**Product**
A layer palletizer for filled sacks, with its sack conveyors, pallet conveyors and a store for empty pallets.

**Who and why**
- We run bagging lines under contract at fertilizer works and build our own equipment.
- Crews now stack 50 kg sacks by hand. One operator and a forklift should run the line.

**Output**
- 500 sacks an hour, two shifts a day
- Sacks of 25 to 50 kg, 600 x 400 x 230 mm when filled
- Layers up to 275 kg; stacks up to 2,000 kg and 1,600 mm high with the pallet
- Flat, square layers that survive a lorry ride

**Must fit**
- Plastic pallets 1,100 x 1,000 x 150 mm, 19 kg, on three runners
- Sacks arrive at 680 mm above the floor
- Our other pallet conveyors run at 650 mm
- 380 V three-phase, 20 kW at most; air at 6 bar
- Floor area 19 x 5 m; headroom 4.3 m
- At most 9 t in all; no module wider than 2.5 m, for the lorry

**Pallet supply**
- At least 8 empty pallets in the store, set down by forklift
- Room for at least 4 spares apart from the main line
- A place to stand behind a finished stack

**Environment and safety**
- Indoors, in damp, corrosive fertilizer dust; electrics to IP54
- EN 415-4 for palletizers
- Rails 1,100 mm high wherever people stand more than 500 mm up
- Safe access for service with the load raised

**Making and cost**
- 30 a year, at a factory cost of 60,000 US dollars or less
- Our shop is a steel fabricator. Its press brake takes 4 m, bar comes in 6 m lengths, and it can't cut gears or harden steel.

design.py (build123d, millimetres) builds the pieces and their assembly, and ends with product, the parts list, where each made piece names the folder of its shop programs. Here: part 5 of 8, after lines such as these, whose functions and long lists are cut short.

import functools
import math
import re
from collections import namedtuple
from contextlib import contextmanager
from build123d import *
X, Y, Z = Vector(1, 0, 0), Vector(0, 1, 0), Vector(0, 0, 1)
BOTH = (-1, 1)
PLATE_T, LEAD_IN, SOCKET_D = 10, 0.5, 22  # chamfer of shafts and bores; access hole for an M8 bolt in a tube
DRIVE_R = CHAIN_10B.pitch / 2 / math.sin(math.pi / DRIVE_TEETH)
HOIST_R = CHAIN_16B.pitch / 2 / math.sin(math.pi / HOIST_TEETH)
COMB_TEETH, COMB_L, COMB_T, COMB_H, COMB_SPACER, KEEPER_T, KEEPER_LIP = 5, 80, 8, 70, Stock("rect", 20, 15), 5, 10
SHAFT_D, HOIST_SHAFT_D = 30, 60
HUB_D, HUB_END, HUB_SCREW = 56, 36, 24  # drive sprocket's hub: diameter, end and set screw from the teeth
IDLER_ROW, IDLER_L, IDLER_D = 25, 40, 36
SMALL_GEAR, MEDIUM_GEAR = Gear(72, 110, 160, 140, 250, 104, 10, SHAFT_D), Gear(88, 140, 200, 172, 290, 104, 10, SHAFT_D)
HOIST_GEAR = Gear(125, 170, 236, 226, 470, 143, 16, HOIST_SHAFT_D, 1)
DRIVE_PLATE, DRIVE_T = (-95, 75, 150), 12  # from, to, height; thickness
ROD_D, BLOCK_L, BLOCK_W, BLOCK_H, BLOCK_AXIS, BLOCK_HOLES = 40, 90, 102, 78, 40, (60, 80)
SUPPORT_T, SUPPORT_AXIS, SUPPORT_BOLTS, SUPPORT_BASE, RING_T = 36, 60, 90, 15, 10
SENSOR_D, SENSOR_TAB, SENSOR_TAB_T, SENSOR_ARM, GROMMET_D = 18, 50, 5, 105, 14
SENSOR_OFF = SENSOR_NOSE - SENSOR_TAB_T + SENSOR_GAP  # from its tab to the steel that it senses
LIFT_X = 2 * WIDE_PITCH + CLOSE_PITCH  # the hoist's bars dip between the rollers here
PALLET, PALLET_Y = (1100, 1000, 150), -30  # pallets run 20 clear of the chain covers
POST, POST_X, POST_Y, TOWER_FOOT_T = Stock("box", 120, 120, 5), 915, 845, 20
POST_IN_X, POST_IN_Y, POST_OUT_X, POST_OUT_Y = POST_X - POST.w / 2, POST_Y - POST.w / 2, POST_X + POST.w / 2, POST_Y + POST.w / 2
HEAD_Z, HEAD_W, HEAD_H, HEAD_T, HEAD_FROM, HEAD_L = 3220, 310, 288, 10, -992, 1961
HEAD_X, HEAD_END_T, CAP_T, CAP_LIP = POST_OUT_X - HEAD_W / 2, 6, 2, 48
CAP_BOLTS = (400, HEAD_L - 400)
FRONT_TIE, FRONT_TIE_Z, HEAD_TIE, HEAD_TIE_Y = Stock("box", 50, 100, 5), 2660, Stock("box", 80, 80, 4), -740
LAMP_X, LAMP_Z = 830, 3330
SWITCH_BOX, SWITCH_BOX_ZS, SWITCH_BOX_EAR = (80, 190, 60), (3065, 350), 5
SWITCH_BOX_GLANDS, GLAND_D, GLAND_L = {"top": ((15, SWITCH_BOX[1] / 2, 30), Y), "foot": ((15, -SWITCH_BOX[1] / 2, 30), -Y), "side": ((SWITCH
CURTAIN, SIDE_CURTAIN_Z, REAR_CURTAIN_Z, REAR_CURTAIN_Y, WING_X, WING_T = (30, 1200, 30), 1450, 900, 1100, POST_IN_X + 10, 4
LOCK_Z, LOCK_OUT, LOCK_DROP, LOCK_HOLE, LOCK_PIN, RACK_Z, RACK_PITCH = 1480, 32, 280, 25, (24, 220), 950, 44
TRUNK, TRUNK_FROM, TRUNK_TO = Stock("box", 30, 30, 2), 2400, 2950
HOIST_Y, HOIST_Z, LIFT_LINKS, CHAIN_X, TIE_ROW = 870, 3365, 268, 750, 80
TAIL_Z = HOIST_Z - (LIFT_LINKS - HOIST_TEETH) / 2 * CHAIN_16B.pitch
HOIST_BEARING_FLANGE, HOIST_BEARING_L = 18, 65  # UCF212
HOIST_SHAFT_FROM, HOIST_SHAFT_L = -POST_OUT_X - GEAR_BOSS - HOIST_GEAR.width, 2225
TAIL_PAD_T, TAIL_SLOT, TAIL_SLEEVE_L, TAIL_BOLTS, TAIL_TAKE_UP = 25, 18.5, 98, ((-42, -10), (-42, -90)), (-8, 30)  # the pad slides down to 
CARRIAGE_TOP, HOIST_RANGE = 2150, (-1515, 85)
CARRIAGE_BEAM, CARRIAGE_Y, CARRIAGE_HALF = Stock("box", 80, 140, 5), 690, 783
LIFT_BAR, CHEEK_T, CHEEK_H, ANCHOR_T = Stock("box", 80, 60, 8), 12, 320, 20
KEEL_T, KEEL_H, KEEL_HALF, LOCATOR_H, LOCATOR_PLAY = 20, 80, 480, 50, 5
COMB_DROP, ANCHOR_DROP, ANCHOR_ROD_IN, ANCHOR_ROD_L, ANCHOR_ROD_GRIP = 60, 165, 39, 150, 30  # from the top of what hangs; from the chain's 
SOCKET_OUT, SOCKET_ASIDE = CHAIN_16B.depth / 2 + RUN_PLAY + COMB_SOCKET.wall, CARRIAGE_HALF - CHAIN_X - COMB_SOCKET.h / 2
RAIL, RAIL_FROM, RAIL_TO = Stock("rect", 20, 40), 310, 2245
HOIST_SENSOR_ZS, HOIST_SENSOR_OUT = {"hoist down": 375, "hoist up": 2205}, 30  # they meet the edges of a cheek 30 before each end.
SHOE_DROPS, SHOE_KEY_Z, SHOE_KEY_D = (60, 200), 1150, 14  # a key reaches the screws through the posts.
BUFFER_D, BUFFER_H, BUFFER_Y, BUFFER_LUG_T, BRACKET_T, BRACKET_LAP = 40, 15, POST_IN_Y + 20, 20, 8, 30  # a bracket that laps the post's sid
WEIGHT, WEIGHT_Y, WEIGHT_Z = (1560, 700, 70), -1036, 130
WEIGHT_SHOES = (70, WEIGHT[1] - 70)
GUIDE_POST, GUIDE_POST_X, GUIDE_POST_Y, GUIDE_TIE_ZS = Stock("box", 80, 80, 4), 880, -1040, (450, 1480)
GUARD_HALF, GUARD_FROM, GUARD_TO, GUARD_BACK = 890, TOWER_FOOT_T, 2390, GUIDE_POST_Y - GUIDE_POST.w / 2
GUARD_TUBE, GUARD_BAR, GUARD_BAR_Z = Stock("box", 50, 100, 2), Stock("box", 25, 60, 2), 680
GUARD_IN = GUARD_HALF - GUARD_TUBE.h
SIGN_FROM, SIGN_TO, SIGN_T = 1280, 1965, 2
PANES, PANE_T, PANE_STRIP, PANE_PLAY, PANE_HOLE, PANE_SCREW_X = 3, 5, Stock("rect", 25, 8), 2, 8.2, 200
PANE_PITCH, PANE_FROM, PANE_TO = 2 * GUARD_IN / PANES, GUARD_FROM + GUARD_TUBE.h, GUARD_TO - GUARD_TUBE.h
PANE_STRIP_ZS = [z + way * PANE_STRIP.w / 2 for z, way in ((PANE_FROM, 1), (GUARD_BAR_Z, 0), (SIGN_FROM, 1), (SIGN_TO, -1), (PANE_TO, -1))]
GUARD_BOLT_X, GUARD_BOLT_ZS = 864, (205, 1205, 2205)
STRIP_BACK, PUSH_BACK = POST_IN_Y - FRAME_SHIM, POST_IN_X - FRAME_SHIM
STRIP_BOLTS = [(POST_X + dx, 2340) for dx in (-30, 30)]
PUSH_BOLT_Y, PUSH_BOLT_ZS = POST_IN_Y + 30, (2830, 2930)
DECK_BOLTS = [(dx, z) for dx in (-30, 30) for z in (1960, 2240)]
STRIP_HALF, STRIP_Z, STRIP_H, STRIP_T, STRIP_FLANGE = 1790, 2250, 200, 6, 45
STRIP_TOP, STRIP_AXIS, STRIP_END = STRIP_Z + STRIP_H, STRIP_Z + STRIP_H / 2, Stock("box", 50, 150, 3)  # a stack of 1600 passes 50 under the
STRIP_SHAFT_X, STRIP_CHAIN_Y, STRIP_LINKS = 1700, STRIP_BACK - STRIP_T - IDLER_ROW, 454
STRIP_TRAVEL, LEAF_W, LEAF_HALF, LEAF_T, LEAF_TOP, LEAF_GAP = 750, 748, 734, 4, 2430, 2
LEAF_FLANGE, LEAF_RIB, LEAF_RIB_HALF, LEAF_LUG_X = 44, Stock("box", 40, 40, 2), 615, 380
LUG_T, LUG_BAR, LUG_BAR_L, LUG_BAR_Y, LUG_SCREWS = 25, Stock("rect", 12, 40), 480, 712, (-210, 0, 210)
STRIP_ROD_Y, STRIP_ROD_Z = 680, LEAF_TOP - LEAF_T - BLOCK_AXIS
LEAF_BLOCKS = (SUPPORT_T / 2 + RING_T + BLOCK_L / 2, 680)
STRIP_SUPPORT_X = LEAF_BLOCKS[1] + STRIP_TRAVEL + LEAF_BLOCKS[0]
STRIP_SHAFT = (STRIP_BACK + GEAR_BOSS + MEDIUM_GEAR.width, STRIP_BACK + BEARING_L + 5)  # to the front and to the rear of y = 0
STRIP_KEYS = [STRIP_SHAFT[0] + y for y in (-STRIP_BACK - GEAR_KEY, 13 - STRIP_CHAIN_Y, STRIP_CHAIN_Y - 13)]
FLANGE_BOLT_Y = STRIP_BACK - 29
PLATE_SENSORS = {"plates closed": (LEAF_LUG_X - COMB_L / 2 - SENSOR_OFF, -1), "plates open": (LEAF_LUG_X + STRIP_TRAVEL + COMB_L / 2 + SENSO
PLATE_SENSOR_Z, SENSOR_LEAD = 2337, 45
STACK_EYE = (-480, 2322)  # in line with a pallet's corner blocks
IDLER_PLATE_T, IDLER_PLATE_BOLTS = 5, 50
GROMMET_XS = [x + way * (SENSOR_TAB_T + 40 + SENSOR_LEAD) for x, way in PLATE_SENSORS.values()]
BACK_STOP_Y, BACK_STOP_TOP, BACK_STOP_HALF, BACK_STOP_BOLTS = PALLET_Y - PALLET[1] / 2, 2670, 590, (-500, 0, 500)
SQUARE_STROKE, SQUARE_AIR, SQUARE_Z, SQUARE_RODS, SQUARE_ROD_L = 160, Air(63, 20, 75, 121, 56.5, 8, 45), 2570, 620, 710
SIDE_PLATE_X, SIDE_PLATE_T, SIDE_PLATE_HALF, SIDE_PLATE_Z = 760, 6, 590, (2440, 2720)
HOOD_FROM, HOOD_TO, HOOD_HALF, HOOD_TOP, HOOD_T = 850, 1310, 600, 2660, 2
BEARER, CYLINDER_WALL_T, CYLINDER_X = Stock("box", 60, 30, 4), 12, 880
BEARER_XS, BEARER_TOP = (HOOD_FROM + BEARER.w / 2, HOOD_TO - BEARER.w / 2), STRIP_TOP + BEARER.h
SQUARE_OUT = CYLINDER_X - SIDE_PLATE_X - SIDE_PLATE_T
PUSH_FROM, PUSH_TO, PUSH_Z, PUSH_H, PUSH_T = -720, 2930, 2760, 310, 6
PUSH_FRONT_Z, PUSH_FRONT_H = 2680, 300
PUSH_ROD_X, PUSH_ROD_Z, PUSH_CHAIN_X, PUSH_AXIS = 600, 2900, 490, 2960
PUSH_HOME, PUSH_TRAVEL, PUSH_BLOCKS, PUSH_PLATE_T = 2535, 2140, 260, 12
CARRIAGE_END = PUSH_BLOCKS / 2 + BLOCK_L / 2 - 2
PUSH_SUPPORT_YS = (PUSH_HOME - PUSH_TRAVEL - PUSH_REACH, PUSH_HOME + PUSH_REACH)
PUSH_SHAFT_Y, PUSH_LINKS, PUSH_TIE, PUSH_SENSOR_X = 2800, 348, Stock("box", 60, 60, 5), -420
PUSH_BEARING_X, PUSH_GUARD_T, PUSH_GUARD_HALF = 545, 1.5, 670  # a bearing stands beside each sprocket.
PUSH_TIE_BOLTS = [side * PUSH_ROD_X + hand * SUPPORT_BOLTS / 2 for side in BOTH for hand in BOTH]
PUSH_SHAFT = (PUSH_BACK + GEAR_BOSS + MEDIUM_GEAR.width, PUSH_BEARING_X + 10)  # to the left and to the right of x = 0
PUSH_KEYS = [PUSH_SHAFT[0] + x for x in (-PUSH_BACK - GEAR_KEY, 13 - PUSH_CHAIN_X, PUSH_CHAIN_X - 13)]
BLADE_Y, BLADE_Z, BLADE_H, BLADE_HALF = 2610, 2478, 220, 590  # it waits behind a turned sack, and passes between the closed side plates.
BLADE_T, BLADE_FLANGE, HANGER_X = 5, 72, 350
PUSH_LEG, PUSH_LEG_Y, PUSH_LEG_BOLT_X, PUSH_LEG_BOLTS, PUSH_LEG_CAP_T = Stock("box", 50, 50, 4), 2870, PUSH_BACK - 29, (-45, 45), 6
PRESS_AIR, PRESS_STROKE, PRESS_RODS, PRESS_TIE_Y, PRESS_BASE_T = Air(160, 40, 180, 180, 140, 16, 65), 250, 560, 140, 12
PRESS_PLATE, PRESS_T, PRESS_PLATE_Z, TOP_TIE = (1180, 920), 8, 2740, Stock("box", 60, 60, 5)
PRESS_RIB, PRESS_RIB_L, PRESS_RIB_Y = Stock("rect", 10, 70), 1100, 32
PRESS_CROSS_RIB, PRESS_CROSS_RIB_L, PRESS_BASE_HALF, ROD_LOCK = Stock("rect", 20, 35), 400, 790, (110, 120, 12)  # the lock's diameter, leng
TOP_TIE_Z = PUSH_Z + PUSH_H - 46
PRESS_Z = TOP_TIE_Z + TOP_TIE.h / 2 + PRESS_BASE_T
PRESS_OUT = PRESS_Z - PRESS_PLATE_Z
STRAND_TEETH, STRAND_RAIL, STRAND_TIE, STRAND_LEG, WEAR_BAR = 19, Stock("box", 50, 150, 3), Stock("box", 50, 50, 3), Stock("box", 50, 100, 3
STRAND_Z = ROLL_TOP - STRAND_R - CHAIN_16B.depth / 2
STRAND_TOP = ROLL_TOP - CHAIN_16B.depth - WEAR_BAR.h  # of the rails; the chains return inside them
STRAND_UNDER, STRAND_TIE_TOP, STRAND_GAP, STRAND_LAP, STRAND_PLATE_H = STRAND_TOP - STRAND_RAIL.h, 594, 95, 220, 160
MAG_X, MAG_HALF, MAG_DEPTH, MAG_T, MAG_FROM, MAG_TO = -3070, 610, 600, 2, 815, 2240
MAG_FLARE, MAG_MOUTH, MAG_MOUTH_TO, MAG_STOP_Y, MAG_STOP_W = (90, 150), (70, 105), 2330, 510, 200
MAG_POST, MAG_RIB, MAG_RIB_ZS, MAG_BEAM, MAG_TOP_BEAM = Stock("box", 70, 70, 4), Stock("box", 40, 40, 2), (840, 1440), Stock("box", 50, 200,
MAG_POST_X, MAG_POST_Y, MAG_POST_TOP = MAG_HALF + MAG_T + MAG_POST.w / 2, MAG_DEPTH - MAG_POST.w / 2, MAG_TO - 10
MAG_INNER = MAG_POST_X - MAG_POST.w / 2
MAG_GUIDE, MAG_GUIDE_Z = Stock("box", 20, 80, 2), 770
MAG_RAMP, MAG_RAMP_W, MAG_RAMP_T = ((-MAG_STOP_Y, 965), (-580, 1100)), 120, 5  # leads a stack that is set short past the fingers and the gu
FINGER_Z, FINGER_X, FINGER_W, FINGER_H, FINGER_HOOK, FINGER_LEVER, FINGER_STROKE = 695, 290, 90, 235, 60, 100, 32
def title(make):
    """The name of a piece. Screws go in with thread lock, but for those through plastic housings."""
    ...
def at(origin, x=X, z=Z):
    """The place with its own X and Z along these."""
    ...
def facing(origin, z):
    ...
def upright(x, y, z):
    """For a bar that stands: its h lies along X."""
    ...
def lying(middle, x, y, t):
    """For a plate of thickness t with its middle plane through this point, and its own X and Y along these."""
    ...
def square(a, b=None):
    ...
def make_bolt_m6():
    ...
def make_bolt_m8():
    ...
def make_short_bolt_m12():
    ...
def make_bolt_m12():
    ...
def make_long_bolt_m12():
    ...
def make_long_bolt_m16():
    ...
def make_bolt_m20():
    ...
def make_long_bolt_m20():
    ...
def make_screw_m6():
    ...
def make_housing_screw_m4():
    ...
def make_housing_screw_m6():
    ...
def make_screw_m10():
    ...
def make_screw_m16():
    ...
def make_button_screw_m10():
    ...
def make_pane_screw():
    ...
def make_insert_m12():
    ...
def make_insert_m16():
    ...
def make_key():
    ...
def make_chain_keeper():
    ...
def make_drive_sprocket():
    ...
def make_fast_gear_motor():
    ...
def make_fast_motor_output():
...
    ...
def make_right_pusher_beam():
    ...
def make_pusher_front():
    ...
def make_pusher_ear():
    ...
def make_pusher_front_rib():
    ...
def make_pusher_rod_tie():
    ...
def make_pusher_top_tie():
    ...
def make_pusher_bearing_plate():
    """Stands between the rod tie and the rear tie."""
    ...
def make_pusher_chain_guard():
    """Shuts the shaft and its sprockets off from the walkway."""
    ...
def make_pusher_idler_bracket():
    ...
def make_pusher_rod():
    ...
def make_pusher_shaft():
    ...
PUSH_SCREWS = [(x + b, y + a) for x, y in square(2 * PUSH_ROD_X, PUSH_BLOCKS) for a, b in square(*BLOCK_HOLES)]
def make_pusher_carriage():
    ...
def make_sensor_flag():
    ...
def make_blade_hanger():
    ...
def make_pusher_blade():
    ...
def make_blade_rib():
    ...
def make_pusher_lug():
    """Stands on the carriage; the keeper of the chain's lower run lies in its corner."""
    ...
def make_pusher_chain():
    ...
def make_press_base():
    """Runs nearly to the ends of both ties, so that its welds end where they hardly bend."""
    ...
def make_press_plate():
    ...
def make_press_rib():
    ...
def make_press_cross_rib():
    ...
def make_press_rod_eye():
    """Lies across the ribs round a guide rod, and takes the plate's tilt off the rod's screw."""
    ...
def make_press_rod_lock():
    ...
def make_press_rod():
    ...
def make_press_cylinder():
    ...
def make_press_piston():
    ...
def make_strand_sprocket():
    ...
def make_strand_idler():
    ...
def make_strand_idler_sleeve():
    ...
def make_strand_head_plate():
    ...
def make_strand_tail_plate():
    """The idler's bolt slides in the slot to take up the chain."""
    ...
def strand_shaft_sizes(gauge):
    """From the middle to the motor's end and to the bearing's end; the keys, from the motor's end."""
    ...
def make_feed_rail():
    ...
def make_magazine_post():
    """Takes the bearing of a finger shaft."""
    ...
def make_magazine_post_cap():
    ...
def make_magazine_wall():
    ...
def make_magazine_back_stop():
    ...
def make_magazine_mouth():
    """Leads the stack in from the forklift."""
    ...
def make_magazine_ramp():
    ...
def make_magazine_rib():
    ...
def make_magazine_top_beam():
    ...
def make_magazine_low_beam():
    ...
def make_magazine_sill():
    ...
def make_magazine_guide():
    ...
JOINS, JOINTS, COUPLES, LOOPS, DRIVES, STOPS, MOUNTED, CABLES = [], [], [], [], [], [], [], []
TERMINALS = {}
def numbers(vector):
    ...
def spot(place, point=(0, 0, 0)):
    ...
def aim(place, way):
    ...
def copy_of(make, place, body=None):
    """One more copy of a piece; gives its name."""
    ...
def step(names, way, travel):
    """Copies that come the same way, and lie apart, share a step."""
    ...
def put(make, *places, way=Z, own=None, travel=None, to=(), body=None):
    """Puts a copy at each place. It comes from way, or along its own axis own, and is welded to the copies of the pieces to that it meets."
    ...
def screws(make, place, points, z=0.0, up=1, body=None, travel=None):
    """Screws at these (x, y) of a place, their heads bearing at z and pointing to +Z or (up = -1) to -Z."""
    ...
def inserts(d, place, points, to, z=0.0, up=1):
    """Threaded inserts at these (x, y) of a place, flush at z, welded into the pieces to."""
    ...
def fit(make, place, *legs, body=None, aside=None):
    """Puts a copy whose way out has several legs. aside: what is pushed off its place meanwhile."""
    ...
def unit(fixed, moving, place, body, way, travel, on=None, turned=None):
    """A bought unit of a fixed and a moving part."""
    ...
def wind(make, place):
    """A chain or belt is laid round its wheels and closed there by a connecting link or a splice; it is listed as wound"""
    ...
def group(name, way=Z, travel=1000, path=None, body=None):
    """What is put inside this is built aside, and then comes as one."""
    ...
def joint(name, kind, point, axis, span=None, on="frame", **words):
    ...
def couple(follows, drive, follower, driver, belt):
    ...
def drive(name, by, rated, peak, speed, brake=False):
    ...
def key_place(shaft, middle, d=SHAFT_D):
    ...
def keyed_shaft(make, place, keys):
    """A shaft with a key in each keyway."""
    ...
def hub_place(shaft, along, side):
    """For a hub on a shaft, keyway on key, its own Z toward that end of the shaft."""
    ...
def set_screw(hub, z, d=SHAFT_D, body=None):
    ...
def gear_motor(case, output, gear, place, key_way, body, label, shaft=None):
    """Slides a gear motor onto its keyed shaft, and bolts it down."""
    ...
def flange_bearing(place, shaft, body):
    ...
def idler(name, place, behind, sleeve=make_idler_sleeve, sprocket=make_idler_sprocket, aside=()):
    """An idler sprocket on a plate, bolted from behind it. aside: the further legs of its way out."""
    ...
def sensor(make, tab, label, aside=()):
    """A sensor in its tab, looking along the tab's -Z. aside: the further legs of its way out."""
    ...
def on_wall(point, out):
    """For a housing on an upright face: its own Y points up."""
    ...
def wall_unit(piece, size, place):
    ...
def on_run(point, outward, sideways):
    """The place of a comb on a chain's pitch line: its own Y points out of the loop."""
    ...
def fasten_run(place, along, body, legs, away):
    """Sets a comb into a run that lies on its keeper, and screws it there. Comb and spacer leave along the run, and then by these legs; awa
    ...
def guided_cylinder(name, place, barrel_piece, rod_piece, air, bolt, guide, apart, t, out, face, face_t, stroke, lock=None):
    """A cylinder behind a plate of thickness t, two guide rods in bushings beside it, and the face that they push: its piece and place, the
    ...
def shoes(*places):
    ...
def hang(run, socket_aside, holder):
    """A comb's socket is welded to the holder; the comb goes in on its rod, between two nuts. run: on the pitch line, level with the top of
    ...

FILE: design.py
def lay_tower():
    posts = {(-1, -1): make_front_left_post, (1, -1): make_front_right_post, (-1, 1): make_rear_left_post, (1, 1): make_rear_right_post}
    on_posts, lug_z = list(posts.values()), CARRIAGE_TOP + HOIST_RANGE[0] - CHEEK_H - BUFFER_H
    tabs = {label: at((-CARRIAGE_HALF - CHEEK_T - SENSOR_OFF, POST_IN_Y - HOIST_SENSOR_OUT, z), Z, -X) for label, z in HOIST_SENSOR_ZS.items()}
    rack = Pos(-POST_OUT_X - RACK_PITCH, POST_Y, RACK_Z)
    head_sides, stud = [make_head_side], Pos(-POST_X, POST_OUT_Y + 50, TOWER_FOOT_T)
    TERMINALS["tower's earth"] = (spot(stud, (0, 0, 20)), Z)
    with group("tower", travel=3600):
        for (i, j), post in posts.items():
            MOUNTED.extend(put(make_front_tower_foot if j < 0 else make_rear_tower_foot, Pos(i * POST_X, j * POST_Y, 0)))
            put(post, upright(i * POST_X, j * POST_Y, TOWER_FOOT_T), travel=100, to=[make_front_tower_foot, make_rear_tower_foot])
            put(make_insert_m12, *[facing((i * x, j * POST_IN_Y, z), Y * -j) for x, z in STRIP_BOLTS], *[facing((i * POST_IN_X, j * PUSH_BOLT_Y, z), X * -i) for z in PUSH_BOLT_ZS], own=Z, to=[post])
            put(make_insert_m12, *[facing((i * POST_X + dx, POST_OUT_Y, z), Y) for dx, z in DECK_BOLTS if j > 0], own=Z, to=[post])
            put(make_insert_m16, *[facing((i * POST_IN_X, j * (HOIST_Y + dy), TAIL_Z + dz), X * -i) for dy, dz in TAIL_BOLTS], own=Z, to=[post])
            put(make_post_bracket, lying((i * (POST_IN_X + BRACKET_LAP), j * (POST_IN_Y - BRACKET_T / 2), lug_z - BUFFER_LUG_T), X * -i, Z, BRACKET_T), way=Y * -j, to=[post])
        put(make_earth_stud, stud, to=[make_rear_tower_foot])
        put(make_tower_tie, Pos(-POST_IN_X, -POST_Y, FRONT_TIE_Z), way=-Y, travel=120, to=on_posts)
        put(make_head_floor, *[at((side * HEAD_X, HEAD_FROM, HEAD_Z), Y) for side in BOTH], to=on_posts)
        for out in BOTH:
            put(make_head_side, *[at((side * (HEAD_X + out * (HEAD_W - HEAD_T) / 2) - HEAD_T / 2, HEAD_FROM, HEAD_Z), Y, X) for side in BOTH], to=[make_head_floor, *on_posts])
        for side in BOTH:
            for out in BOTH:
                inserts(16, facing((side * (HEAD_X + out * HEAD_W / 2), -HOIST_Y, HOIST_Z), X * side * out), square(HOIST_GEAR.square), head_sides)
        put(make_head_end, *[at((side * HEAD_X, HEAD_FROM, HEAD_Z), X, -Y) for side in BOTH], *[at((side * HEAD_X, HEAD_FROM + HEAD_L, HEAD_Z), -X, Y) for side in BOTH], own=Z, to=[make_head_floor, *head_sides])
        put(make_head_tie, Pos(HEAD_W / 2 - HEAD_X, HEAD_TIE_Y, HEAD_Z + 66), way=-Z, travel=160, to=head_sides)
        put(make_post_bracket, *[at((side * (POST_X - 5) - 4, -POST_OUT_Y, HEAD_Z), -Y, -X) * Pos(0, 0, -8) for side in BOTH], way=-Y, to=[*on_posts, make_head_floor])
        put(make_carriage_rail, *[upright(i * (POST_IN_X - RAIL.h / 2), j * POST_Y, RAIL_FROM) for i, j in posts], way=Y, travel=100, to=on_posts)
        put(make_buffer_lug, *[at((i * POST_IN_X, j * BUFFER_Y, lug_z - BUFFER_LUG_T), X * -i) for i, j in posts], own=X, to=[*on_posts, make_post_bracket])
        put(make_guide_post, *[at((side * GUIDE_POST_X, GUIDE_POST_Y, z), Z * side, X * side) for side, z in zip(BOTH, (GUARD_TO, TOWER_FOOT_T))], way=-Y, to=[make_front_tower_foot])
        inserts(8, facing((0, GUARD_BACK, 0), -Y), [(side * GUARD_BOLT_X, z) for side in BOTH for z in GUARD_BOLT_ZS], [make_guide_post])
        put(make_guide_post_cap, *[Pos(side * GUIDE_POST_X, 0, GUARD_TO) for side in BOTH], way=-Y, to=[make_guide_post, *on_posts])
        for side in BOTH:
            put(make_guide_post_tie, *[at((side * (GUIDE_POST_X + 5), GUARD_BACK + GUIDE_POST.w, z), Y) for z in GUIDE_TIE_ZS], way=X * side, travel=140, to=[make_guide_post, *on_posts])
            put(make_counterweight_rail, upright(side * (GUIDE_POST_X - GUIDE_POST.w / 2 - RAIL.h / 2), WEIGHT_Y, 45), way=X * -side, to=[make_guide_post])
        put(make_cable_trunk, upright(POST_OUT_X + TRUNK.w / 2, -POST_IN_Y - 25, TRUNK_FROM), way=X, to=on_posts)
        put(make_hoist_sensor_bracket, *[tab * Pos(-SENSOR_TAB / 2, 0, 0) for tab in tabs.values()], way=-Y, to=on_posts)
        for side in BOTH:
            put(make_lock_pad, lying((side * (POST_OUT_X + PLATE_T / 2), -POST_Y, LOCK_Z), -Y, Z, PLATE_T), way=X * side, to=on_posts)
            put(make_curtain_wing, lying((side * (WING_X + WING_T / 2), REAR_CURTAIN_Y, REAR_CURTAIN_Z), Y, Z, WING_T), way=Y, to=on_posts)
        holder = put(make_pin_rack, rack, way=-X, to=on_posts)[0]
    JOINS.extend([pin, holder, "rests"] for pin in screws(make_locking_pin, rack, square(RACK_PITCH), PLATE_T))
    put(make_buffer, *[Pos(i * (CARRIAGE_HALF + CHEEK_T), j * BUFFER_Y, lug_z) for i, j in posts], travel=30)

    with group("carriage", path=[Z * (RAIL_TO + 5 - CARRIAGE_TOP + CHEEK_H), Y * 2400], body="hoist"):
        put(make_carriage_beam, *[Pos(-CARRIAGE_HALF, side * CARRIAGE_Y, CARRIAGE_TOP - CARRIAGE_BEAM.h / 2) for side in BOTH])
        put(make_lift_bar, *[at((side * LIFT_X, CARRIAGE_BEAM.w / 2 - CARRIAGE_Y, CARRIAGE_TOP - LIFT_BAR.h / 2), Y) for side in BOTH], to=[make_carriage_beam])
        put(make_lift_bar_keel, *[lying((side * LIFT_X, 0, CARRIAGE_TOP - LIFT_BAR.h), Y, Z, KEEL_T) for side in BOTH], way=-Z, to=[make_lift_bar])
        put(make_pallet_locator, *[lying((i * LIFT_X, PALLET_Y + j * (PALLET[1] / 2 + LOCATOR_PLAY), CARRIAGE_TOP), Y * j, Z, PLATE_T) for i, j in posts], to=[make_lift_bar])
        for i, j in posts:
            put(make_carriage_cheek, at((i * (CARRIAGE_HALF + CHEEK_T / 2) - j * CHEEK_T / 2, j * POST_Y, CARRIAGE_TOP), Y * j, X * j), way=X * i, to=[make_carriage_beam])
        runs = {(i, j): Pos(i * CHAIN_X, j * HOIST_Y + HOIST_R, CARRIAGE_TOP) for i, j in posts}
        put(make_carriage_anchor, *[run * lying((0, 0, -ANCHOR_DROP - ANCHOR_T / 2), X * i, Y, ANCHOR_T) for (i, _), run in runs.items()], way=-Z, travel=200, to=[make_carriage_cheek])
        anchors = [hang(run, X * i * SOCKET_ASIDE, make_carriage_cheek) for (i, _), run in runs.items()]
        shoes(*[at((i * (CARRIAGE_HALF + CHEEK_T), j * POST_Y, CARRIAGE_TOP - drop), Z, X * i) for i, j in posts for drop in SHOE_DROPS])
    joint("hoist", "slide", (0, 0, CARRIAGE_TOP), Z, HOIST_RANGE)
    STOPS.append({"joint": "hoist", "at": HOIST_RANGE[0], "between": ["Carriage cheek-1", "Buffer-1"]})

    with group("counterweight", path=[Z * (GUARD_TO - WEIGHT_Z), Y * -400], body="counterweight"):
        put(make_counterweight, at((0, WEIGHT_Y + WEIGHT[2] / 2, WEIGHT_Z), X, -Y))
        eyes = []
        for side in BOTH:
            run = at((side * CHAIN_X, -HOIST_Y - HOIST_R, WEIGHT_Z + WEIGHT[1]), -X)
            put(make_counterweight_anchor, run * lying((0, 0, -ANCHOR_DROP - ANCHOR_T / 2), X * -side, Y, ANCHOR_T), way=Y, to=[make_counterweight])
            put(make_socket_stay, run * lying((0, 0, -COMB_DROP), Y, Z, CHEEK_T), way=Y, to=[make_counterweight])
            eyes.append(hang(run, X * -side * SOCKET_ASIDE, make_socket_stay))
        shoes(*[at((side * WEIGHT[0] / 2, WEIGHT_Y, WEIGHT_Z + z), Z, X * side) for side in BOTH for z in WEIGHT_SHOES])
    joint("counterweight", "slide", (0, WEIGHT_Y, WEIGHT_Z), Z, (-HOIST_RANGE[1], -HOIST_RANGE[0]))

    line, upper = at((HOIST_SHAFT_FROM, -HOIST_Y, HOIST_Z), X, -Z), {}
    inner_bearings = [facing((side * (HEAD_X - HEAD_W / 2), -HOIST_Y, HOIST_Z), X * -side) for side in BOTH]
    with group("hoist shaft", travel=400, body="hoist shaft"):
        shaft = put(make_hoist_shaft, line)[0]
        for place in inner_bearings:
            JOINS.append([unit(make_hoist_bearing, make_hoist_bearing_ring, place, "hoist shaft", -aim(place, Z), 620, "frame")[1], shaft, "clamp"])
        put(make_hoist_key, *[key_place(line, middle, HOIST_SHAFT_D) for middle in HOIST_KEYS], own=Z)
        for side in BOTH:
            hub = hub_place(line, side * CHAIN_X - HOIST_SHAFT_FROM, side)
            upper[side, -1] = ("hoist shaft", put(make_hoist_sprocket, hub, own=Z, travel=520)[0])
            set_screw(hub, TIE_ROW / 2, HOIST_SHAFT_D)
    for place in inner_bearings:
        screws(make_screw_m16, place, square(HOIST_GEAR.square), HOIST_BEARING_FLANGE)
    place = facing((POST_OUT_X, -HOIST_Y, HOIST_Z), X)
    JOINS.append([unit(make_hoist_bearing, make_hoist_bearing_ring, place, "hoist shaft", X, 100)[1], shaft, "clamp"])
    screws(make_screw_m16, place, square(HOIST_GEAR.square), HOIST_BEARING_FLANGE)
    by = gear_motor(make_hoist_gear_motor, make_hoist_motor_output, HOIST_GEAR, at((-POST_OUT_X, -HOIST_Y, HOIST_Z), Y, -X), -Z, "hoist shaft", "hoist", shaft)
    joint("hoist shaft", "hinge", spot(line), X)
    drive("hoist", by, 25000, 45000, 200, brake=True)

    for side, hand in zip(BOTH, ("left", "right")):
        place, name = facing((side * CHAIN_X, HOIST_Y, HOIST_Z), X * side), f"{hand} rear idler"
        upper[side, 1] = (name, unit(make_rear_idler_axle, make_rear_idler, place, name, Z, 300)[1])
        screws(make_bolt_m20, place, [(0, 0)], REAR_AXLE[0] - HEAD_T, up=-1)
        screws(make_bolt_m20, place, [(0, 0)], REAR_AXLE[1] + HEAD_T)
        joint(name, "hinge", spot(place), X)
    lower = {}
    for i, j in posts:
        place, name = facing((i * (POST_IN_X - TAIL_PAD_T), j * HOIST_Y, TAIL_Z), X * -i), f"tail idler {len(lower) + 1}"
        put(make_tail_pad, lying((i * (POST_IN_X - TAIL_PAD_T / 2), j * HOIST_Y, TAIL_Z), Y * j, Z, TAIL_PAD_T), way=X * -i, travel=120)
        put(make_long_bolt_m16, *[Pos(0, j * dy, dz) * place for dy, dz in TAIL_BOLTS], own=Z)
        lower[i, j] = (name, unit(make_tail_idler_sleeve, make_tail_idler, place, name, X * -i, 130)[1])
        screws(make_long_bolt_m20, place, [(0, 0)], TAIL_SLEEVE_L)
        joint(name, "hinge", spot(place), X)
    for label, tab in tabs.items():
        sensor(make_proximity_switch, tab, label)
    for side, end in zip(BOTH, ("sender", "receiver")):
        places = [on_wall((x, side * POST_IN_Y, SIDE_CURTAIN_Z), Y * -side) for x in (-POST_X, POST_X)] + [on_wall((side * WING_X, REAR_CURTAIN_Y, REAR_CURTAIN_Z), X * -side)]
        for opening, place in zip(("entry", "exit", "rear"), places):
            wall_unit(make_light_curtain, CURTAIN, place)
            TERMINALS[f"{opening} {end}"] = (spot(place, (0, -CURTAIN[1] / 2, 20)), -Z)
    return upper, lower, anchors, eyes


def finish_tower(upper, lower, anchors, eyes):
    """Chains, caps, lamp and guard go on once the stripper and the pusher are in the tower."""
    chains = {(i, j): wind(make_lift_chain, at((i * CHAIN_X, j * HOIST_Y, HOIST_Z), -Z, X)) for i, j in upper}
    couple("hoist shaft", "hoist", upper[-1, -1][1], anchors[0], chains[-1, -1])
    for side in BOTH:
        couple(upper[side, 1][0], "hoist shaft", upper[side, 1][1], upper[side, -1][1], wind(make_head_chain, at((side * (CHAIN_X + TIE_ROW), -HOIST_Y, HOIST_Z), Y, X)))
    for corner, chain in chains.items():
        couple(lower[corner][0], upper[corner][0], lower[corner][1], upper[corner][1], chain)
    couple("counterweight", lower[-1, -1][0], eyes[0], lower[-1, -1][1], chains[-1, -1])  # it hangs from both hoist sprockets, and the idler only turns with it

    for side in BOTH:
        put(make_head_cap, at((side * HEAD_X, HEAD_FROM + HEAD_L / 2, HEAD_Z + HEAD_H + 2 * CAP_T), Y, -Z))
        put(make_bolt_m8, *[facing((side * HEAD_X + face * (HEAD_W / 2 + CAP_T), HEAD_FROM + x, HEAD_Z + HEAD_H - 24), X * face) for face in BOTH for x in CAP_BOLTS], own=Z)
    lamp = Pos(LAMP_X, HEAD_FROM - HEAD_END_T - LAMP_OUT, LAMP_Z)
    step([copy_of(piece, lamp * Pos(0, 0, z)) for piece, z in zip((make_lamp_pole, make_green_lens, make_red_lens), (0, *LAMP_TIERS[1:]))], -Y, 100)
    screws(make_housing_screw_m6, lamp * facing((0, LAMP_OUT, 0), -Y), [(0, -45), (0, -20)], 14)
    TERMINALS["signal lamp"] = (spot(lamp, (15, 0, 15)), X)
    for z, which, way in zip(SWITCH_BOX_ZS, ("upper", "lower"), (Y, -Z)):
        place = facing((POST_OUT_X, 35 - POST_Y, z), X)
        TERMINALS[f"{which} junction box"] = (spot(place, SWITCH_BOX_GLANDS["side" if way.Y else "foot"][0]), way)
        TERMINALS[f"{which} junction box inlet"] = (spot(place, SWITCH_BOX_GLANDS["top"][0]), Z)
        put(make_junction_box, place, own=Z)
        screws(make_housing_screw_m4, place, [(-10, -80), (-10, 80)], SWITCH_BOX_EAR, travel=80)

    middle, mesh_y = GUARD_BACK - GUARD_TUBE.w / 2, GUARD_BACK - GUARD_TUBE.w + GUARD_BAR.w + SIGN_T
    with group("guard", -Y, 300):
        stiles = [make_guard_stile]
        put(make_guard_stile, *[at((side * (GUARD_HALF - GUARD_TUBE.h / 2), middle, z), Z * -side, X * side) for side, z in zip(BOTH, (GUARD_FROM, GUARD_TO))])
        put(make_guard_rail, *[Pos(-GUARD_IN, middle, z) for z in (GUARD_FROM + GUARD_TUBE.h / 2, GUARD_TO - GUARD_TUBE.h / 2)], way=-Y, to=stiles)
        put(make_guard_bar, Pos(-GUARD_IN, mesh_y - SIGN_T - GUARD_BAR.w / 2, GUARD_BAR_Z), way=-Y, to=stiles)
        put(make_guard_sign, at((0, mesh_y, SIGN_FROM), X, -Y), way=Y, travel=60, to=stiles)
        put(make_lower_mesh, at((0, mesh_y, PANE_FROM), X, -Y), way=Y, travel=60, to=[*stiles, make_guard_rail, make_guard_bar])
        put(make_upper_mesh, at((0, mesh_y, SIGN_TO), X, -Y), way=Y, travel=60, to=[*stiles, make_guard_rail])
        put(make_pane_strip, *[at((-GUARD_IN, mesh_y + PANE_STRIP.h / 2, z), X, Y) for z in PANE_STRIP_ZS], way=Y, travel=60, to=[*stiles, make_guard_rail, make_guard_sign, make_lower_mesh])
        for x in PANE_XS:
            pane = on_wall((x, mesh_y + PANE_STRIP.h, 0), Y)
            put(make_guard_pane, pane, own=Z, travel=60)
            screws(make_pane_screw, pane, PANE_SCREWS, PANE_T, travel=60)
    screws(make_bolt_m8, facing((0, GUARD_BACK, 0), -Y), [(side * GUARD_BOLT_X, z) for side in BOTH for z in GUARD_BOLT_ZS], GUARD_TUBE.wall, travel=90)


def guide_line(make, line, length, sliders):
    """A rod with its clamps at both ends. sliders: (piece, place along the rod, body), threaded on from its end in this order."""
    rod = put(make, line)[0]
    names = []
    for piece, along, body in [(make_rod_clamp, SUPPORT_T / 2, None), *sliders, (make_rod_clamp, length - SUPPORT_T / 2, None)]:
        place = line * Pos(along, 0, 0)
        flipped = piece is make_bushing_block and body == "pusher"
        names.append(put(piece, place * Rot(180 * flipped, 0, 0), way=aim(line, X), travel=length - along + BLOCK_L, body=body)[0])
        if piece is make_rod_clamp:
            JOINS.append([names[-1], rod, "clamp"])
    return names


def fed_shaft(name, make, line, keys, rows, through_bearing=False):
    """Two sprockets are held in place, and their shaft is fed through them from the motor's side. If it passes a bearing, their keys go in afterwards."""
    hubs = [hub_place(line, along, side) for along, side in zip(rows, (1, -1))]
    wheels = put(make_drive_sprocket, *hubs, own=Z, travel=120, body=name)
    with group(name, -aim(line, X), 2000, body=name):
        shaft = keyed_shaft(make, line, keys[:1] if through_bearing else keys)
    for hub, wheel, middle in zip(hubs, wheels, keys[1:]):
        if through_bearing:
            fit(make_key, key_place(line, middle), aim(line, Z) * 15, Y * 200, body=name, aside={wheel: numbers(aim(hub, Z) * 60)})
        set_screw(hub, HUB_SCREW, body=name)
    joint(name, "hinge", spot(line), aim(line, X))
    return shaft, wheels


def lay_stripper():
    channels, web = [make_stripper_front_channel, make_stripper_rear_channel], STRIP_BACK - STRIP_T
    supports, leaves = (-STRIP_SUPPORT_X, 0, STRIP_SUPPORT_X), {-1: "left plate", 1: "stripper"}
    tabs = {label: at((x, web - SENSOR_TAB / 2, PLATE_SENSOR_Z), Y, X * way) for label, (x, way) in PLATE_SENSORS.items()}
    with group("stripper unit", X, 3000):
        put(channels[0], Pos(-STRIP_HALF, -STRIP_BACK, STRIP_Z))
        put(channels[1], at((STRIP_HALF, STRIP_BACK, STRIP_Z), -X))
        for side in BOTH:
            put(make_stripper_end_beam, at((side * (STRIP_HALF + STRIP_END.w / 2), -STRIP_BACK, STRIP_TOP - STRIP_END.h / 2), Y), way=X * side, to=channels)
            put(make_rod_shelf, *[at((x, side * STRIP_ROD_Y, STRIP_ROD_Z - SUPPORT_AXIS - DRIVE_T), X * side) for x in supports], own=-Y, to=channels)
            inserts(8, Pos(0, side * FLANGE_BOLT_Y, STRIP_TOP), [(x, 0) for x in top_bolt_xs(side)], channels)
            inserts(8, Pos(0, side * FLANGE_BOLT_Y, STRIP_Z), [(hand * (CARRIAGE_HALF + CHEEK_T / 2), 0) for hand in BOTH], channels, up=-1)
        for side, d, pattern in zip(BOTH, (10, 12), drive_holes()):
            inserts(d, facing((STRIP_SHAFT_X, side * STRIP_BACK, STRIP_AXIS), Y * side), pattern, channels)
        put(make_sensor_tab, *tabs.values(), way=-Y, to=channels)
        put(make_motor_shelf, Pos(STRIP_HALF - 610, -STRIP_BACK, STRIP_Z - 22), way=-Y, to=channels)
        for label, tab in tabs.items():
            sensor(make_proximity_switch, tab, label, (Y * -150, Z * 200))
        put(make_grommet, *[facing((x, web, PLATE_SENSOR_Z), Y) for x in GROMMET_XS], own=Z)
        runs = {(side, hand): on_run((side * LEAF_LUG_X, hand * STRIP_CHAIN_Y, STRIP_AXIS - side * DRIVE_R), Z * -side, Y * -hand) for side in BOTH for hand in BOTH}
        for side in BOTH:
            for hand, which in zip(BOTH, ("front", "rear")):
                with group(f"{leaves[side]} {which} lug", Y * -hand, 150, body=leaves[side]):
                    put(make_lug_bar, Pos(side * LEAF_LUG_X - LUG_BAR_L / 2, hand * LUG_BAR_Y, LEAF_TOP - LEAF_T - LUG_BAR.h / 2))
                    put(make_chain_lug, at((side * LEAF_LUG_X - hand * LUG_T / 2, hand * STRIP_CHAIN_Y, LEAF_TOP - LEAF_T), Y * hand, X * hand), own=X, to=[make_lug_bar])
                    put(make_chain_keeper, runs[side, hand] * Pos(-COMB_L / 2, 0, 0), own=-Z, to=[make_chain_lug])
        reach, stop = STRIP_SUPPORT_X + SUPPORT_T / 2, SUPPORT_T / 2
        for side, hand in zip(BOTH, ("front", "rear")):
            with group(f"{hand} stripper guide", path=[Y * -side * 10, Z * 300]):
                sliders = [(make_buffer_ring, stop - STRIP_SUPPORT_X, None), *[(make_bushing_block, -x, leaves[-1]) for x in LEAF_BLOCKS[::-1]], (make_buffer_ring, -stop - RING_T, None), (make_rod_clamp, 0, None)]
                sliders += [(make_buffer_ring, stop, None), *[(make_bushing_block, x, leaves[1]) for x in LEAF_BLOCKS], (make_buffer_ring, STRIP_SUPPORT_X - stop - RING_T, None)]
                names = guide_line(make_stripper_rod, Pos(-reach, side * STRIP_ROD_Y, STRIP_ROD_Z), 2 * reach, [(piece, reach + x, body) for piece, x, body in sliders])
            screws(make_long_bolt_m12, Pos(0, side * STRIP_ROD_Y, STRIP_ROD_Z), [(x, y * SUPPORT_BOLTS / 2) for x in supports for y in BOTH], SUPPORT_BASE - SUPPORT_AXIS)
        STOPS.extend([{"joint": "stripper", "at": 0, "between": [names[7], names[6]]}, {"joint": "stripper", "at": STRIP_TRAVEL, "between": [names[8], names[9]]}])
        for side in BOTH:
            leaf = at((0, 0, LEAF_TOP), X * side)
            with group(leaves[side], travel=300, body=leaves[side]):
                put(make_stripper_plate, leaf * at((LEAF_GAP, LEAF_HALF, 0), -Y))
                put(make_stripper_rib, *[leaf * at((x, -LEAF_RIB_HALF, -LEAF_T - LEAF_RIB.h / 2), Y) for x in (LEAF_W / 3, 2 * LEAF_W / 3)], way=-Z, to=[make_stripper_plate])
            screws(make_button_screw_m10, leaf, [(x + a, hand * STRIP_ROD_Y + b) for x in LEAF_BLOCKS for hand in BOTH for a, b in square(*BLOCK_HOLES)], body=leaves[side])
            screws(make_screw_m6, leaf, [(LEAF_LUG_X + dx, hand * LUG_BAR_Y) for hand in BOTH for dx in LUG_SCREWS], body=leaves[side])
            joint(leaves[side], "slide", (0, 0, STRIP_ROD_Z), X * side, (0, STRIP_TRAVEL))
    for side in BOTH:
        for hand in BOTH:
            put(make_frame_shim, facing((hand * POST_X, side * STRIP_BACK, STRIP_BOLTS[0][1]), Y * side), travel=150)
            for x, z in STRIP_BOLTS:
                fit(make_bolt_m12, facing((hand * x, side * web, z), Y * -side), Y * -side * 250, X * hand * 400, Z * 300)
    put(make_buffer, *[facing((i * (CARRIAGE_HALF + CHEEK_T / 2), j * FLANGE_BOLT_Y, STRIP_Z), -Z) for i in BOTH for j in BOTH], own=Z, travel=30)
    sensor(make_photocell, facing((STACK_EYE[0], STRIP_BACK - SENSOR_TAB_T, STACK_EYE[1]), Y), "stack top")

    line = at((STRIP_SHAFT_X, -STRIP_SHAFT[0], STRIP_AXIS), Y, -Z)
    shaft, wheels = fed_shaft("stripper shaft", make_stripper_shaft, line, STRIP_KEYS, [STRIP_SHAFT[0] + side * STRIP_CHAIN_Y for side in BOTH])
    flange_bearing(facing((STRIP_SHAFT_X, STRIP_BACK, STRIP_AXIS), Y), shaft, "stripper shaft")
    by = gear_motor(make_fast_gear_motor, make_fast_motor_output, MEDIUM_GEAR, at((STRIP_SHAFT_X, -STRIP_BACK, STRIP_AXIS), -X, -Y), -Z, "stripper shaft", "stripper", shaft)
    drive("stripper", by, 2300, 3900, 580, brake=True)
    for side, hand, wheel in zip(BOTH, ("front", "rear"), wheels):
        name = f"{hand} stripper idler"
        outside = facing((STRIP_IDLER_X, side * STRIP_BACK, STRIP_AXIS), Y * side)
        put(make_idler_plate, outside, own=Z)
        screws(make_bolt_m6, outside, square(IDLER_PLATE_BOLTS), IDLER_PLATE_T)
        pulley = idler(name, facing((STRIP_IDLER_X, side * web, STRIP_AXIS), Y * -side), STRIP_T + IDLER_PLATE_T)
        chain = wind(make_stripper_chain, at((STRIP_IDLER_X, side * STRIP_CHAIN_Y, STRIP_AXIS), X, -Y))
        inward = Y * -side
        away = lambda along: (inward * 300, along * 250, Z * -700, along * 900)
        combs = {-1: fasten_run(runs[-1, side], -X, leaves[-1], (Z * -20, inward * 30, Z * -80), away(-X)), 1: fasten_run(runs[1, side], X, leaves[1], (inward * 30, Z * -100), away(X))}
        if side < 0:
            couple("stripper shaft", "stripper", wheel, combs[1], chain)
        couple(name, "stripper shaft", pulley, wheel, chain)
    couple("left plate", name, combs[-1], pulley, chain)  # both chains pull each plate, and the idler only turns with them
    put(make_layer_back_stop, Pos(-BACK_STOP_HALF, BACK_STOP_Y, STRIP_TOP), travel=60)
    screws(make_bolt_m8, Pos(0, -FLANGE_BOLT_Y, STRIP_TOP), [(x, 0) for x in BACK_STOP_BOLTS], 5)


def hood_bearer(place):
    put(make_hood_bearer, place)
    inserts(8, place, [(STRIP_BACK - 5 + side * (HOOD_HALF + 24), 0) for side in BOTH], [make_hood_bearer], BEARER.h / 2)

def lay_squaring():
    for side, hand in zip(BOTH, ("left", "right")):
        turn, name = at((0, 0, 0), X * side), f"{hand} side plate"
        wall, bearers = turn * at((CYLINDER_X, 0, SQUARE_Z), -Y, -X), [turn * at((x, 5 - STRIP_BACK, STRIP_TOP + BEARER.h / 2), Y) for x in BEARER_XS]
        with group(f"{hand} squaring unit", path=[Z * 20, X * side * 1300]):
            hood_bearer(bearers[0])
            put(make_cylinder_wall, wall, to=[make_hood_bearer])
            face = (make_side_plate, turn * at((SIDE_PLATE_X, SIDE_PLATE_HALF, SQUARE_Z), -Y))
            by = guided_cylinder(name, wall, make_squaring_cylinder, make_squaring_piston, SQUARE_AIR, make_cylinder_screw_m8, make_squaring_rod, SQUARE_RODS, CYLINDER_WALL_T, SQUARE_OUT, face, SIDE_PLATE_T, SQUARE_STROKE)
        with group(f"{hand} outer bearer", X * side, 700):
            hood_bearer(bearers[1])
        screws(make_bolt_m8, turn, [(x, y * FLANGE_BOLT_Y) for x in BEARER_XS for y in BOTH], STRIP_TOP + BEARER.wall, travel=70)
        with group(f"{hand} hood", X * side, 800):
            put(make_squaring_hood, turn * Pos(HOOD_FROM, 0, BEARER_TOP))
            put(make_hood_back, turn * at((HOOD_TO, 0, SQUARE_Z), Y, X), own=Z, to=[make_squaring_hood])
        screws(make_bolt_m8, turn, [(x, y * (HOOD_HALF + 24)) for x in BEARER_XS for y in BOTH], BEARER_TOP + HOOD_T)
        joint(name, "slide", spot(wall), X * -side, (0, SQUARE_STROKE))
        drive(name, by, 1800, 1870, 200)


def lay_pusher():
    beams, web, under = [make_left_pusher_beam, make_right_pusher_beam], PUSH_BACK - PUSH_T, PUSH_ROD_Z - BLOCK_AXIS
    tab = at((PUSH_SENSOR_X, PUSH_HOME + CARRIAGE_END + SENSOR_OFF, PUSH_ROD_Z - SUPPORT_AXIS + SENSOR_TAB / 2), X, Y)
    press, clamp_bolts = at((0, 0, PRESS_Z), X, -Z), [(x * SUPPORT_BOLTS / 2, y) for x in BOTH for y in PUSH_SUPPORT_YS]
    guard_bolts = Pos(0, PUSH_TO - TOP_TIE.w / 2, TOP_TIE_Z + TOP_TIE.h / 2), [(x, 0) for x in PUSH_TIE_BOLTS]
    runs = [on_run((side * PUSH_CHAIN_X, PUSH_HOME, PUSH_AXIS - DRIVE_R), -Z, X * -side) for side in BOTH]
    with group("pusher unit", Y, 2400):
        put(beams[0], at((-PUSH_BACK, PUSH_TO, PUSH_Z), -Y))
        put(beams[1], at((PUSH_BACK, PUSH_FROM, PUSH_Z), Y))
        put(make_pusher_rod_tie, Pos(-web, PUSH_SUPPORT_YS[0], PUSH_ROD_Z - SUPPORT_AXIS - PUSH_TIE.h / 2), way=-Y, travel=1200, to=beams)
        put(make_pusher_rod_tie, Pos(-web, PUSH_SUPPORT_YS[1], PUSH_ROD_Z - SUPPORT_AXIS - PUSH_TIE.h / 2), way=Y, travel=400, to=beams)
        inserts(10, facing((-PUSH_BACK, PUSH_SHAFT_Y, PUSH_AXIS), -X), drive_holes()[0], beams)
        for side in BOTH:
            inserts(12, Pos(side * PUSH_ROD_X, 0, PUSH_ROD_Z - SUPPORT_AXIS), clamp_bolts, [make_pusher_rod_tie])
            inserts(8, Pos(side * PUSH_LEG_BOLT_X, PUSH_LEG_Y, PUSH_Z), [(0, dy) for dy in PUSH_LEG_BOLTS], beams, up=-1)
        for side in BOTH[::-1]:
            put(make_pusher_top_tie, Pos(-web, side * PRESS_TIE_Y, TOP_TIE_Z), way=-Y, travel=950, to=beams)
        put(make_pusher_rod_tie, Pos(-web, PUSH_TO - TOP_TIE.w / 2, TOP_TIE_Z), way=Y, to=beams)
        inserts(12, *guard_bolts, [make_pusher_rod_tie])
        put(make_pusher_bearing_plate, *[lying((side * (PUSH_BEARING_X + DRIVE_T / 2), PUSH_SHAFT_Y, PUSH_AXIS), Y, Z, DRIVE_T) for side in BOTH], to=[make_pusher_rod_tie])
        put(make_press_base, press, to=[make_pusher_top_tie])
        put(make_pusher_front, Pos(-PUSH_BACK, PUSH_FROM - 4, PUSH_FRONT_Z), way=-Y, to=beams)
        put(make_pusher_ear, *[at((side * (PUSH_BACK - PLATE_T / 2) - PLATE_T / 2, 0, 0), Y, X) for side in BOTH], way=-Y, to=[make_pusher_front])
        put(make_pusher_front_rib, *[upright(x, PUSH_FROM - 19, PUSH_FRONT_Z + 10) for x in (-600, 480)], way=-Y, to=[make_pusher_front])
        brackets = [at((side * (PUSH_CHAIN_X + IDLER_ROW + PLATE_T / 2) - PLATE_T / 2, PUSH_IDLER_Y, PUSH_AXIS), Y, X) for side in BOTH]
        put(make_pusher_idler_bracket, *brackets, to=[make_pusher_rod_tie])
        put(make_sensor_tab, tab, to=[make_pusher_rod_tie])
        pulleys = [idler(f"{hand} pusher idler", facing((side * (PUSH_CHAIN_X + IDLER_ROW), PUSH_IDLER_Y, PUSH_AXIS), X * -side), PLATE_T, aside=(Y * 150, Z * 300)) for side, hand in zip(BOTH, ("left", "right"))]
        start, length = PUSH_SUPPORT_YS[0] - SUPPORT_T / 2, PUSH_SUPPORT_YS[1] - PUSH_SUPPORT_YS[0] + SUPPORT_T
        for side, hand in zip(BOTH, ("left", "right")):
            with group(f"{hand} pusher guide", travel=300):
                sliders = [(make_buffer_ring, SUPPORT_T, None), *[(make_bushing_block, PUSH_HOME + way * PUSH_BLOCKS / 2 - start, "pusher") for way in BOTH], (make_buffer_ring, length - SUPPORT_T - RING_T, None)]
                names = guide_line(make_pusher_rod, at((side * PUSH_ROD_X, start, PUSH_ROD_Z), Y), length, sliders)
            screws(make_long_bolt_m12, Pos(side * PUSH_ROD_X, 0, PUSH_ROD_Z), clamp_bolts, SUPPORT_BASE - SUPPORT_AXIS)
        STOPS.extend([{"joint": "pusher", "at": 0, "between": [names[3], names[4]]}, {"joint": "pusher", "at": PUSH_TRAVEL, "between": [names[2], names[1]]}])
        with group("pusher", -Z, 500, body="pusher"):
            put(make_pusher_carriage, Pos(0, PUSH_HOME, under - PUSH_PLATE_T))
            put(make_pusher_lug, *[lying((side * PUSH_CHAIN_X, PUSH_HOME, under), X * -side, Z, PLATE_T) for side in BOTH], to=[make_pusher_carriage])
            put(make_chain_keeper, *[run * Pos(-COMB_L / 2, 0, 0) for run in runs], to=[make_pusher_lug])
            put(make_blade_hanger, *[at((side * HANGER_X - PLATE_T / 2, PUSH_HOME, under - PUSH_PLATE_T), Y, X) for side in BOTH], way=-Z, to=[make_pusher_carriage])
            put(make_pusher_blade, Pos(-BLADE_HALF, BLADE_Y, BLADE_Z), way=-Z, to=[make_blade_hanger])
            put(make_blade_rib, *[at((side * HANGER_X - PLATE_T / 2, BLADE_Y + BLADE_T, BLADE_Z + BLADE_T), Y, X) for side in BOTH], way=Y, to=[make_pusher_blade])
            put(make_sensor_flag, at((PUSH_SENSOR_X, PUSH_HOME + CARRIAGE_END, under), X, -Y), to=[make_pusher_carriage])
        screws(make_screw_m10, Pos(0, PUSH_HOME, under), PUSH_SCREWS, -PUSH_PLATE_T, up=-1, body="pusher", travel=120)
        joint("pusher", "slide", (0, PUSH_HOME, PUSH_ROD_Z), -Y, (0, PUSH_TRAVEL))
        sensor(make_proximity_switch, tab, "pusher home")
        face = (make_press_plate, Pos(0, 0, PRESS_PLATE_Z - PRESS_T), (make_press_rib, [Pos(-PRESS_RIB_L / 2, side * PRESS_RIB_Y, PRESS_PLATE_Z + PRESS_RIB.h / 2) for side in BOTH]),
                (make_press_cross_rib, [at((x, y, PRESS_PLATE_Z + PRESS_CROSS_RIB.h / 2), Y * y) for x, y in square(PRESS_RODS, 2 * PRESS_RIB_Y + PRESS_RIB.w)]),
                (make_press_rod_eye, [Pos(side * PRESS_RODS / 2, 0, PRESS_PLATE_Z + PRESS_RIB.h) for side in BOTH]))
        by = guided_cylinder("top press", press, make_press_cylinder, make_press_piston, PRESS_AIR, make_long_bolt_m16, make_press_rod, PRESS_RODS, PRESS_BASE_T, PRESS_OUT, face, PRESS_T, PRESS_STROKE, make_press_rod_lock)
        joint("top press", "slide", spot(press), -Z, (0, PRESS_STROKE))
        drive("top press", by, 11000, 12000, 200, brake=True)
    for side in BOTH:
        for hand in BOTH:
            put(make_frame_shim, at((side * PUSH_BACK, hand * PUSH_BOLT_Y, sum(PUSH_BOLT_ZS) / 2), Z, X * side), way=Y * hand, travel=150)
        put(make_bolt_m12, *[facing((side * web, PUSH_BOLT_Y, z), X * -side) for z in PUSH_BOLT_ZS], own=Z, travel=150)
        put(make_long_bolt_m12, *[facing((side * (PUSH_BACK - PLATE_T), -PUSH_BOLT_Y, z), X * -side) for z in PUSH_BOLT_ZS], own=Z, travel=150)

    line = at((-PUSH_SHAFT[0], PUSH_SHAFT_Y, PUSH_AXIS), X, -Z)
    for side in BOTH:
        flange_bearing(facing((side * PUSH_BEARING_X, PUSH_SHAFT_Y, PUSH_AXIS), X * -side), f"{title(make_pusher_shaft)}-1", "pusher shaft")
    shaft, wheels = fed_shaft("pusher shaft", make_pusher_shaft, line, PUSH_KEYS, [PUSH_SHAFT[0] + side * PUSH_CHAIN_X for side in BOTH], through_bearing=True)
    by = gear_motor(make_fast_gear_motor, make_fast_motor_output, MEDIUM_GEAR, at((-PUSH_BACK, PUSH_SHAFT_Y, PUSH_AXIS), -Y, -X), -Z, "pusher shaft", "pusher", shaft)
    drive("pusher", by, 2300, 3900, 580, brake=True)
    for side, hand, wheel, pulley, run in zip(BOTH, ("left", "right"), wheels, pulleys, runs):
        chain = wind(make_pusher_chain, at((side * PUSH_CHAIN_X, PUSH_IDLER_Y, PUSH_AXIS), Y, X))
        comb = fasten_run(run, -Y, "pusher", (X * -side * 60,), (Z * 300,))
        if side < 0:
            couple("pusher shaft", "pusher", wheel, comb, chain)
        couple(f"{hand} pusher idler", "pusher shaft", pulley, wheel, chain)
    put(make_pusher_chain_guard, Pos(-PUSH_GUARD_HALF, 0, 0), way=Y)
    screws(make_short_bolt_m12, *guard_bolts, PUSH_GUARD_T)


def strand_frame(base, centres, gauge, rail, wear_bar, tie, ties, legs=()):
    """The welded frame of a chain conveyor; base lies on the floor under its tail."""
    put(rail, *[base * Pos(STRAND_GAP, side * gauge / 2, STRAND_TOP - STRAND_RAIL.h / 2) for side in BOTH])
    put(wear_bar, *[base * Pos(STRAND_GAP, side * gauge / 2, STRAND_TOP + WEAR_BAR.h / 2) for side in BOTH], to=[rail])
    put(tie, *[base * at((x, (STRAND_RAIL.w - gauge) / 2, STRAND_TIE_TOP - STRAND_TIE.h / 2), Y) for x in ties], travel=100, to=[rail])
    for side in BOTH:
        for piece, x in ((make_strand_tail_plate, 0), (make_strand_head_plate, centres)):
            put(piece, base * at((x, side * (gauge / 2 + IDLER_ROW), STRAND_Z), X, Y * side), own=Z, to=[rail])
    put(make_conveyor_leg, *[base * upright(x, side * gauge / 2, PLATE_T) for x in legs for side in BOTH], way=-Z, to=[rail])
    MOUNTED.extend(put(make_foot, *[base * at((x, side * gauge / 2, 0), X * -side) for x in legs for side in BOTH], way=-Z, to=[make_conveyor_leg]))


def strand_drive(name, base, centres, gauge, shaft_piece, chain_piece, hand):
    """Head shaft, gear motor on the side hand, idlers and chains."""
    motor_end, _, keys = strand_shaft_sizes(gauge)
    head, face = base * Pos(centres, 0, STRAND_Z), gauge / 2 + IDLER_ROW + DRIVE_T
    line, wheels = head * at((0, hand * motor_end, 0), Y * -hand, -Z), {}
    with group(f"{name} head", aim(base, X), 200, body=name):
        shaft = keyed_shaft(shaft_piece, line, keys)
        for side in BOTH:
            hub = hub_place(line, motor_end - hand * side * gauge / 2, hand * side)
            wheels[side] = put(make_strand_sprocket, hub, own=-Z, travel=260)[0]
            set_screw(hub, HUB_SCREW)
    flange_bearing(head * facing((0, -hand * face, 0), Y * -hand), shaft, name)
    by = gear_motor(make_slow_gear_motor, make_slow_motor_output, SMALL_GEAR, head * at((0, hand * face, 0), -Z, Y * hand), -Z, name, name, shaft)
    joint(name, "hinge", spot(head), aim(base, Y))
    drive(name, by, 190, 380, 210, brake=True)
    for side, which in zip(BOTH, ("first", "second")):
        body = f"{name} {which} idler"
        pulley = idler(body, base * facing((0, side * (face - DRIVE_T), STRAND_Z), Y * -side), PLATE_T, make_strand_idler_sleeve, make_strand_idler)
        chain = wind(chain_piece, base * at((0, side * gauge / 2, STRAND_Z), X, -Y))
        couple(body, name, pulley, wheels[side], chain)


def magazine_frame():
    middle, posts, reach = Pos(MAG_X, 0, 0), [(i, j) for i in BOTH for j in BOTH], MAG_POST_Y - MAG_POST.w / 2
    put(make_magazine_post, *[middle * at((i * MAG_POST_X, j * MAG_POST_Y, PLATE_T), Z, X * -i) for i, j in posts])
    on_posts = [make_magazine_post]
    for i, j in posts:
        inserts(12, middle * facing((i * MAG_INNER, j * MAG_POST_Y, FINGER_Z), X * -i), drive_holes()[1], on_posts)
    MOUNTED.extend(put(make_foot, *[middle * at((i * MAG_POST_X, j * MAG_POST_Y, 0), X * -j) for i, j in posts], way=-Z, to=on_posts))
    put(make_magazine_post_cap, *[middle * Pos(i * MAG_POST_X, j * MAG_POST_Y, MAG_POST_TOP - MAG_T) for i, j in posts], to=on_posts)
    put(make_magazine_guide, *[middle * Pos(-MAG_POST_X, side * (reach - MAG_GUIDE.w / 2), MAG_GUIDE_Z) for side in BOTH], to=on_posts)
    for side in BOTH:
        across = lambda stock, z: middle * at((side * (MAG_INNER + stock.w / 2), -reach, z), Y)
        put(make_magazine_low_beam, across(MAG_BEAM, STRAND_UNDER - MAG_BEAM.h / 2), way=X * side, travel=90, to=[*on_posts, make_feed_rail])
        put(make_magazine_top_beam, across(MAG_TOP_BEAM, MAG_POST_TOP - MAG_TOP_BEAM.h / 2), way=X * side, travel=90, to=on_posts)
        put(make_magazine_rib, *[across(MAG_RIB, z) for z in MAG_RIB_ZS], way=X * side, travel=90, to=on_posts)
        put(make_magazine_wall, middle * at((side * MAG_HALF, side * MAG_DEPTH, 0), Y * -side), way=X * -side, to=[*on_posts, make_magazine_rib, make_magazine_top_beam])
        put(make_magazine_back_stop, middle * Pos(side * (MAG_HALF - MAG_STOP_W / 2) - MAG_STOP_W / 2, MAG_STOP_Y, 0), way=Y, to=[make_magazine_wall])
        put(make_magazine_ramp, middle * Pos(side * (MAG_HALF - MAG_RAMP_W / 2) - MAG_RAMP_W / 2, 0, 0), way=X * -side, to=[make_magazine_wall, make_magazine_guide])
        put(make_magazine_mouth, middle * at((side * MAG_INNER, -MAG_DEPTH, PLATE_T if side < 0 else MAG_MOUTH_TO), Z * -side, -Y), way=-Y, to=on_posts)
        put(make_magazine_sill, middle * Pos(-MAG_INNER, side * (MAG_DEPTH - STRAND_RAIL.w / 2), STRAND_TOP - STRAND_RAIL.h / 2), way=Y * side, travel=200, to=on_posts)
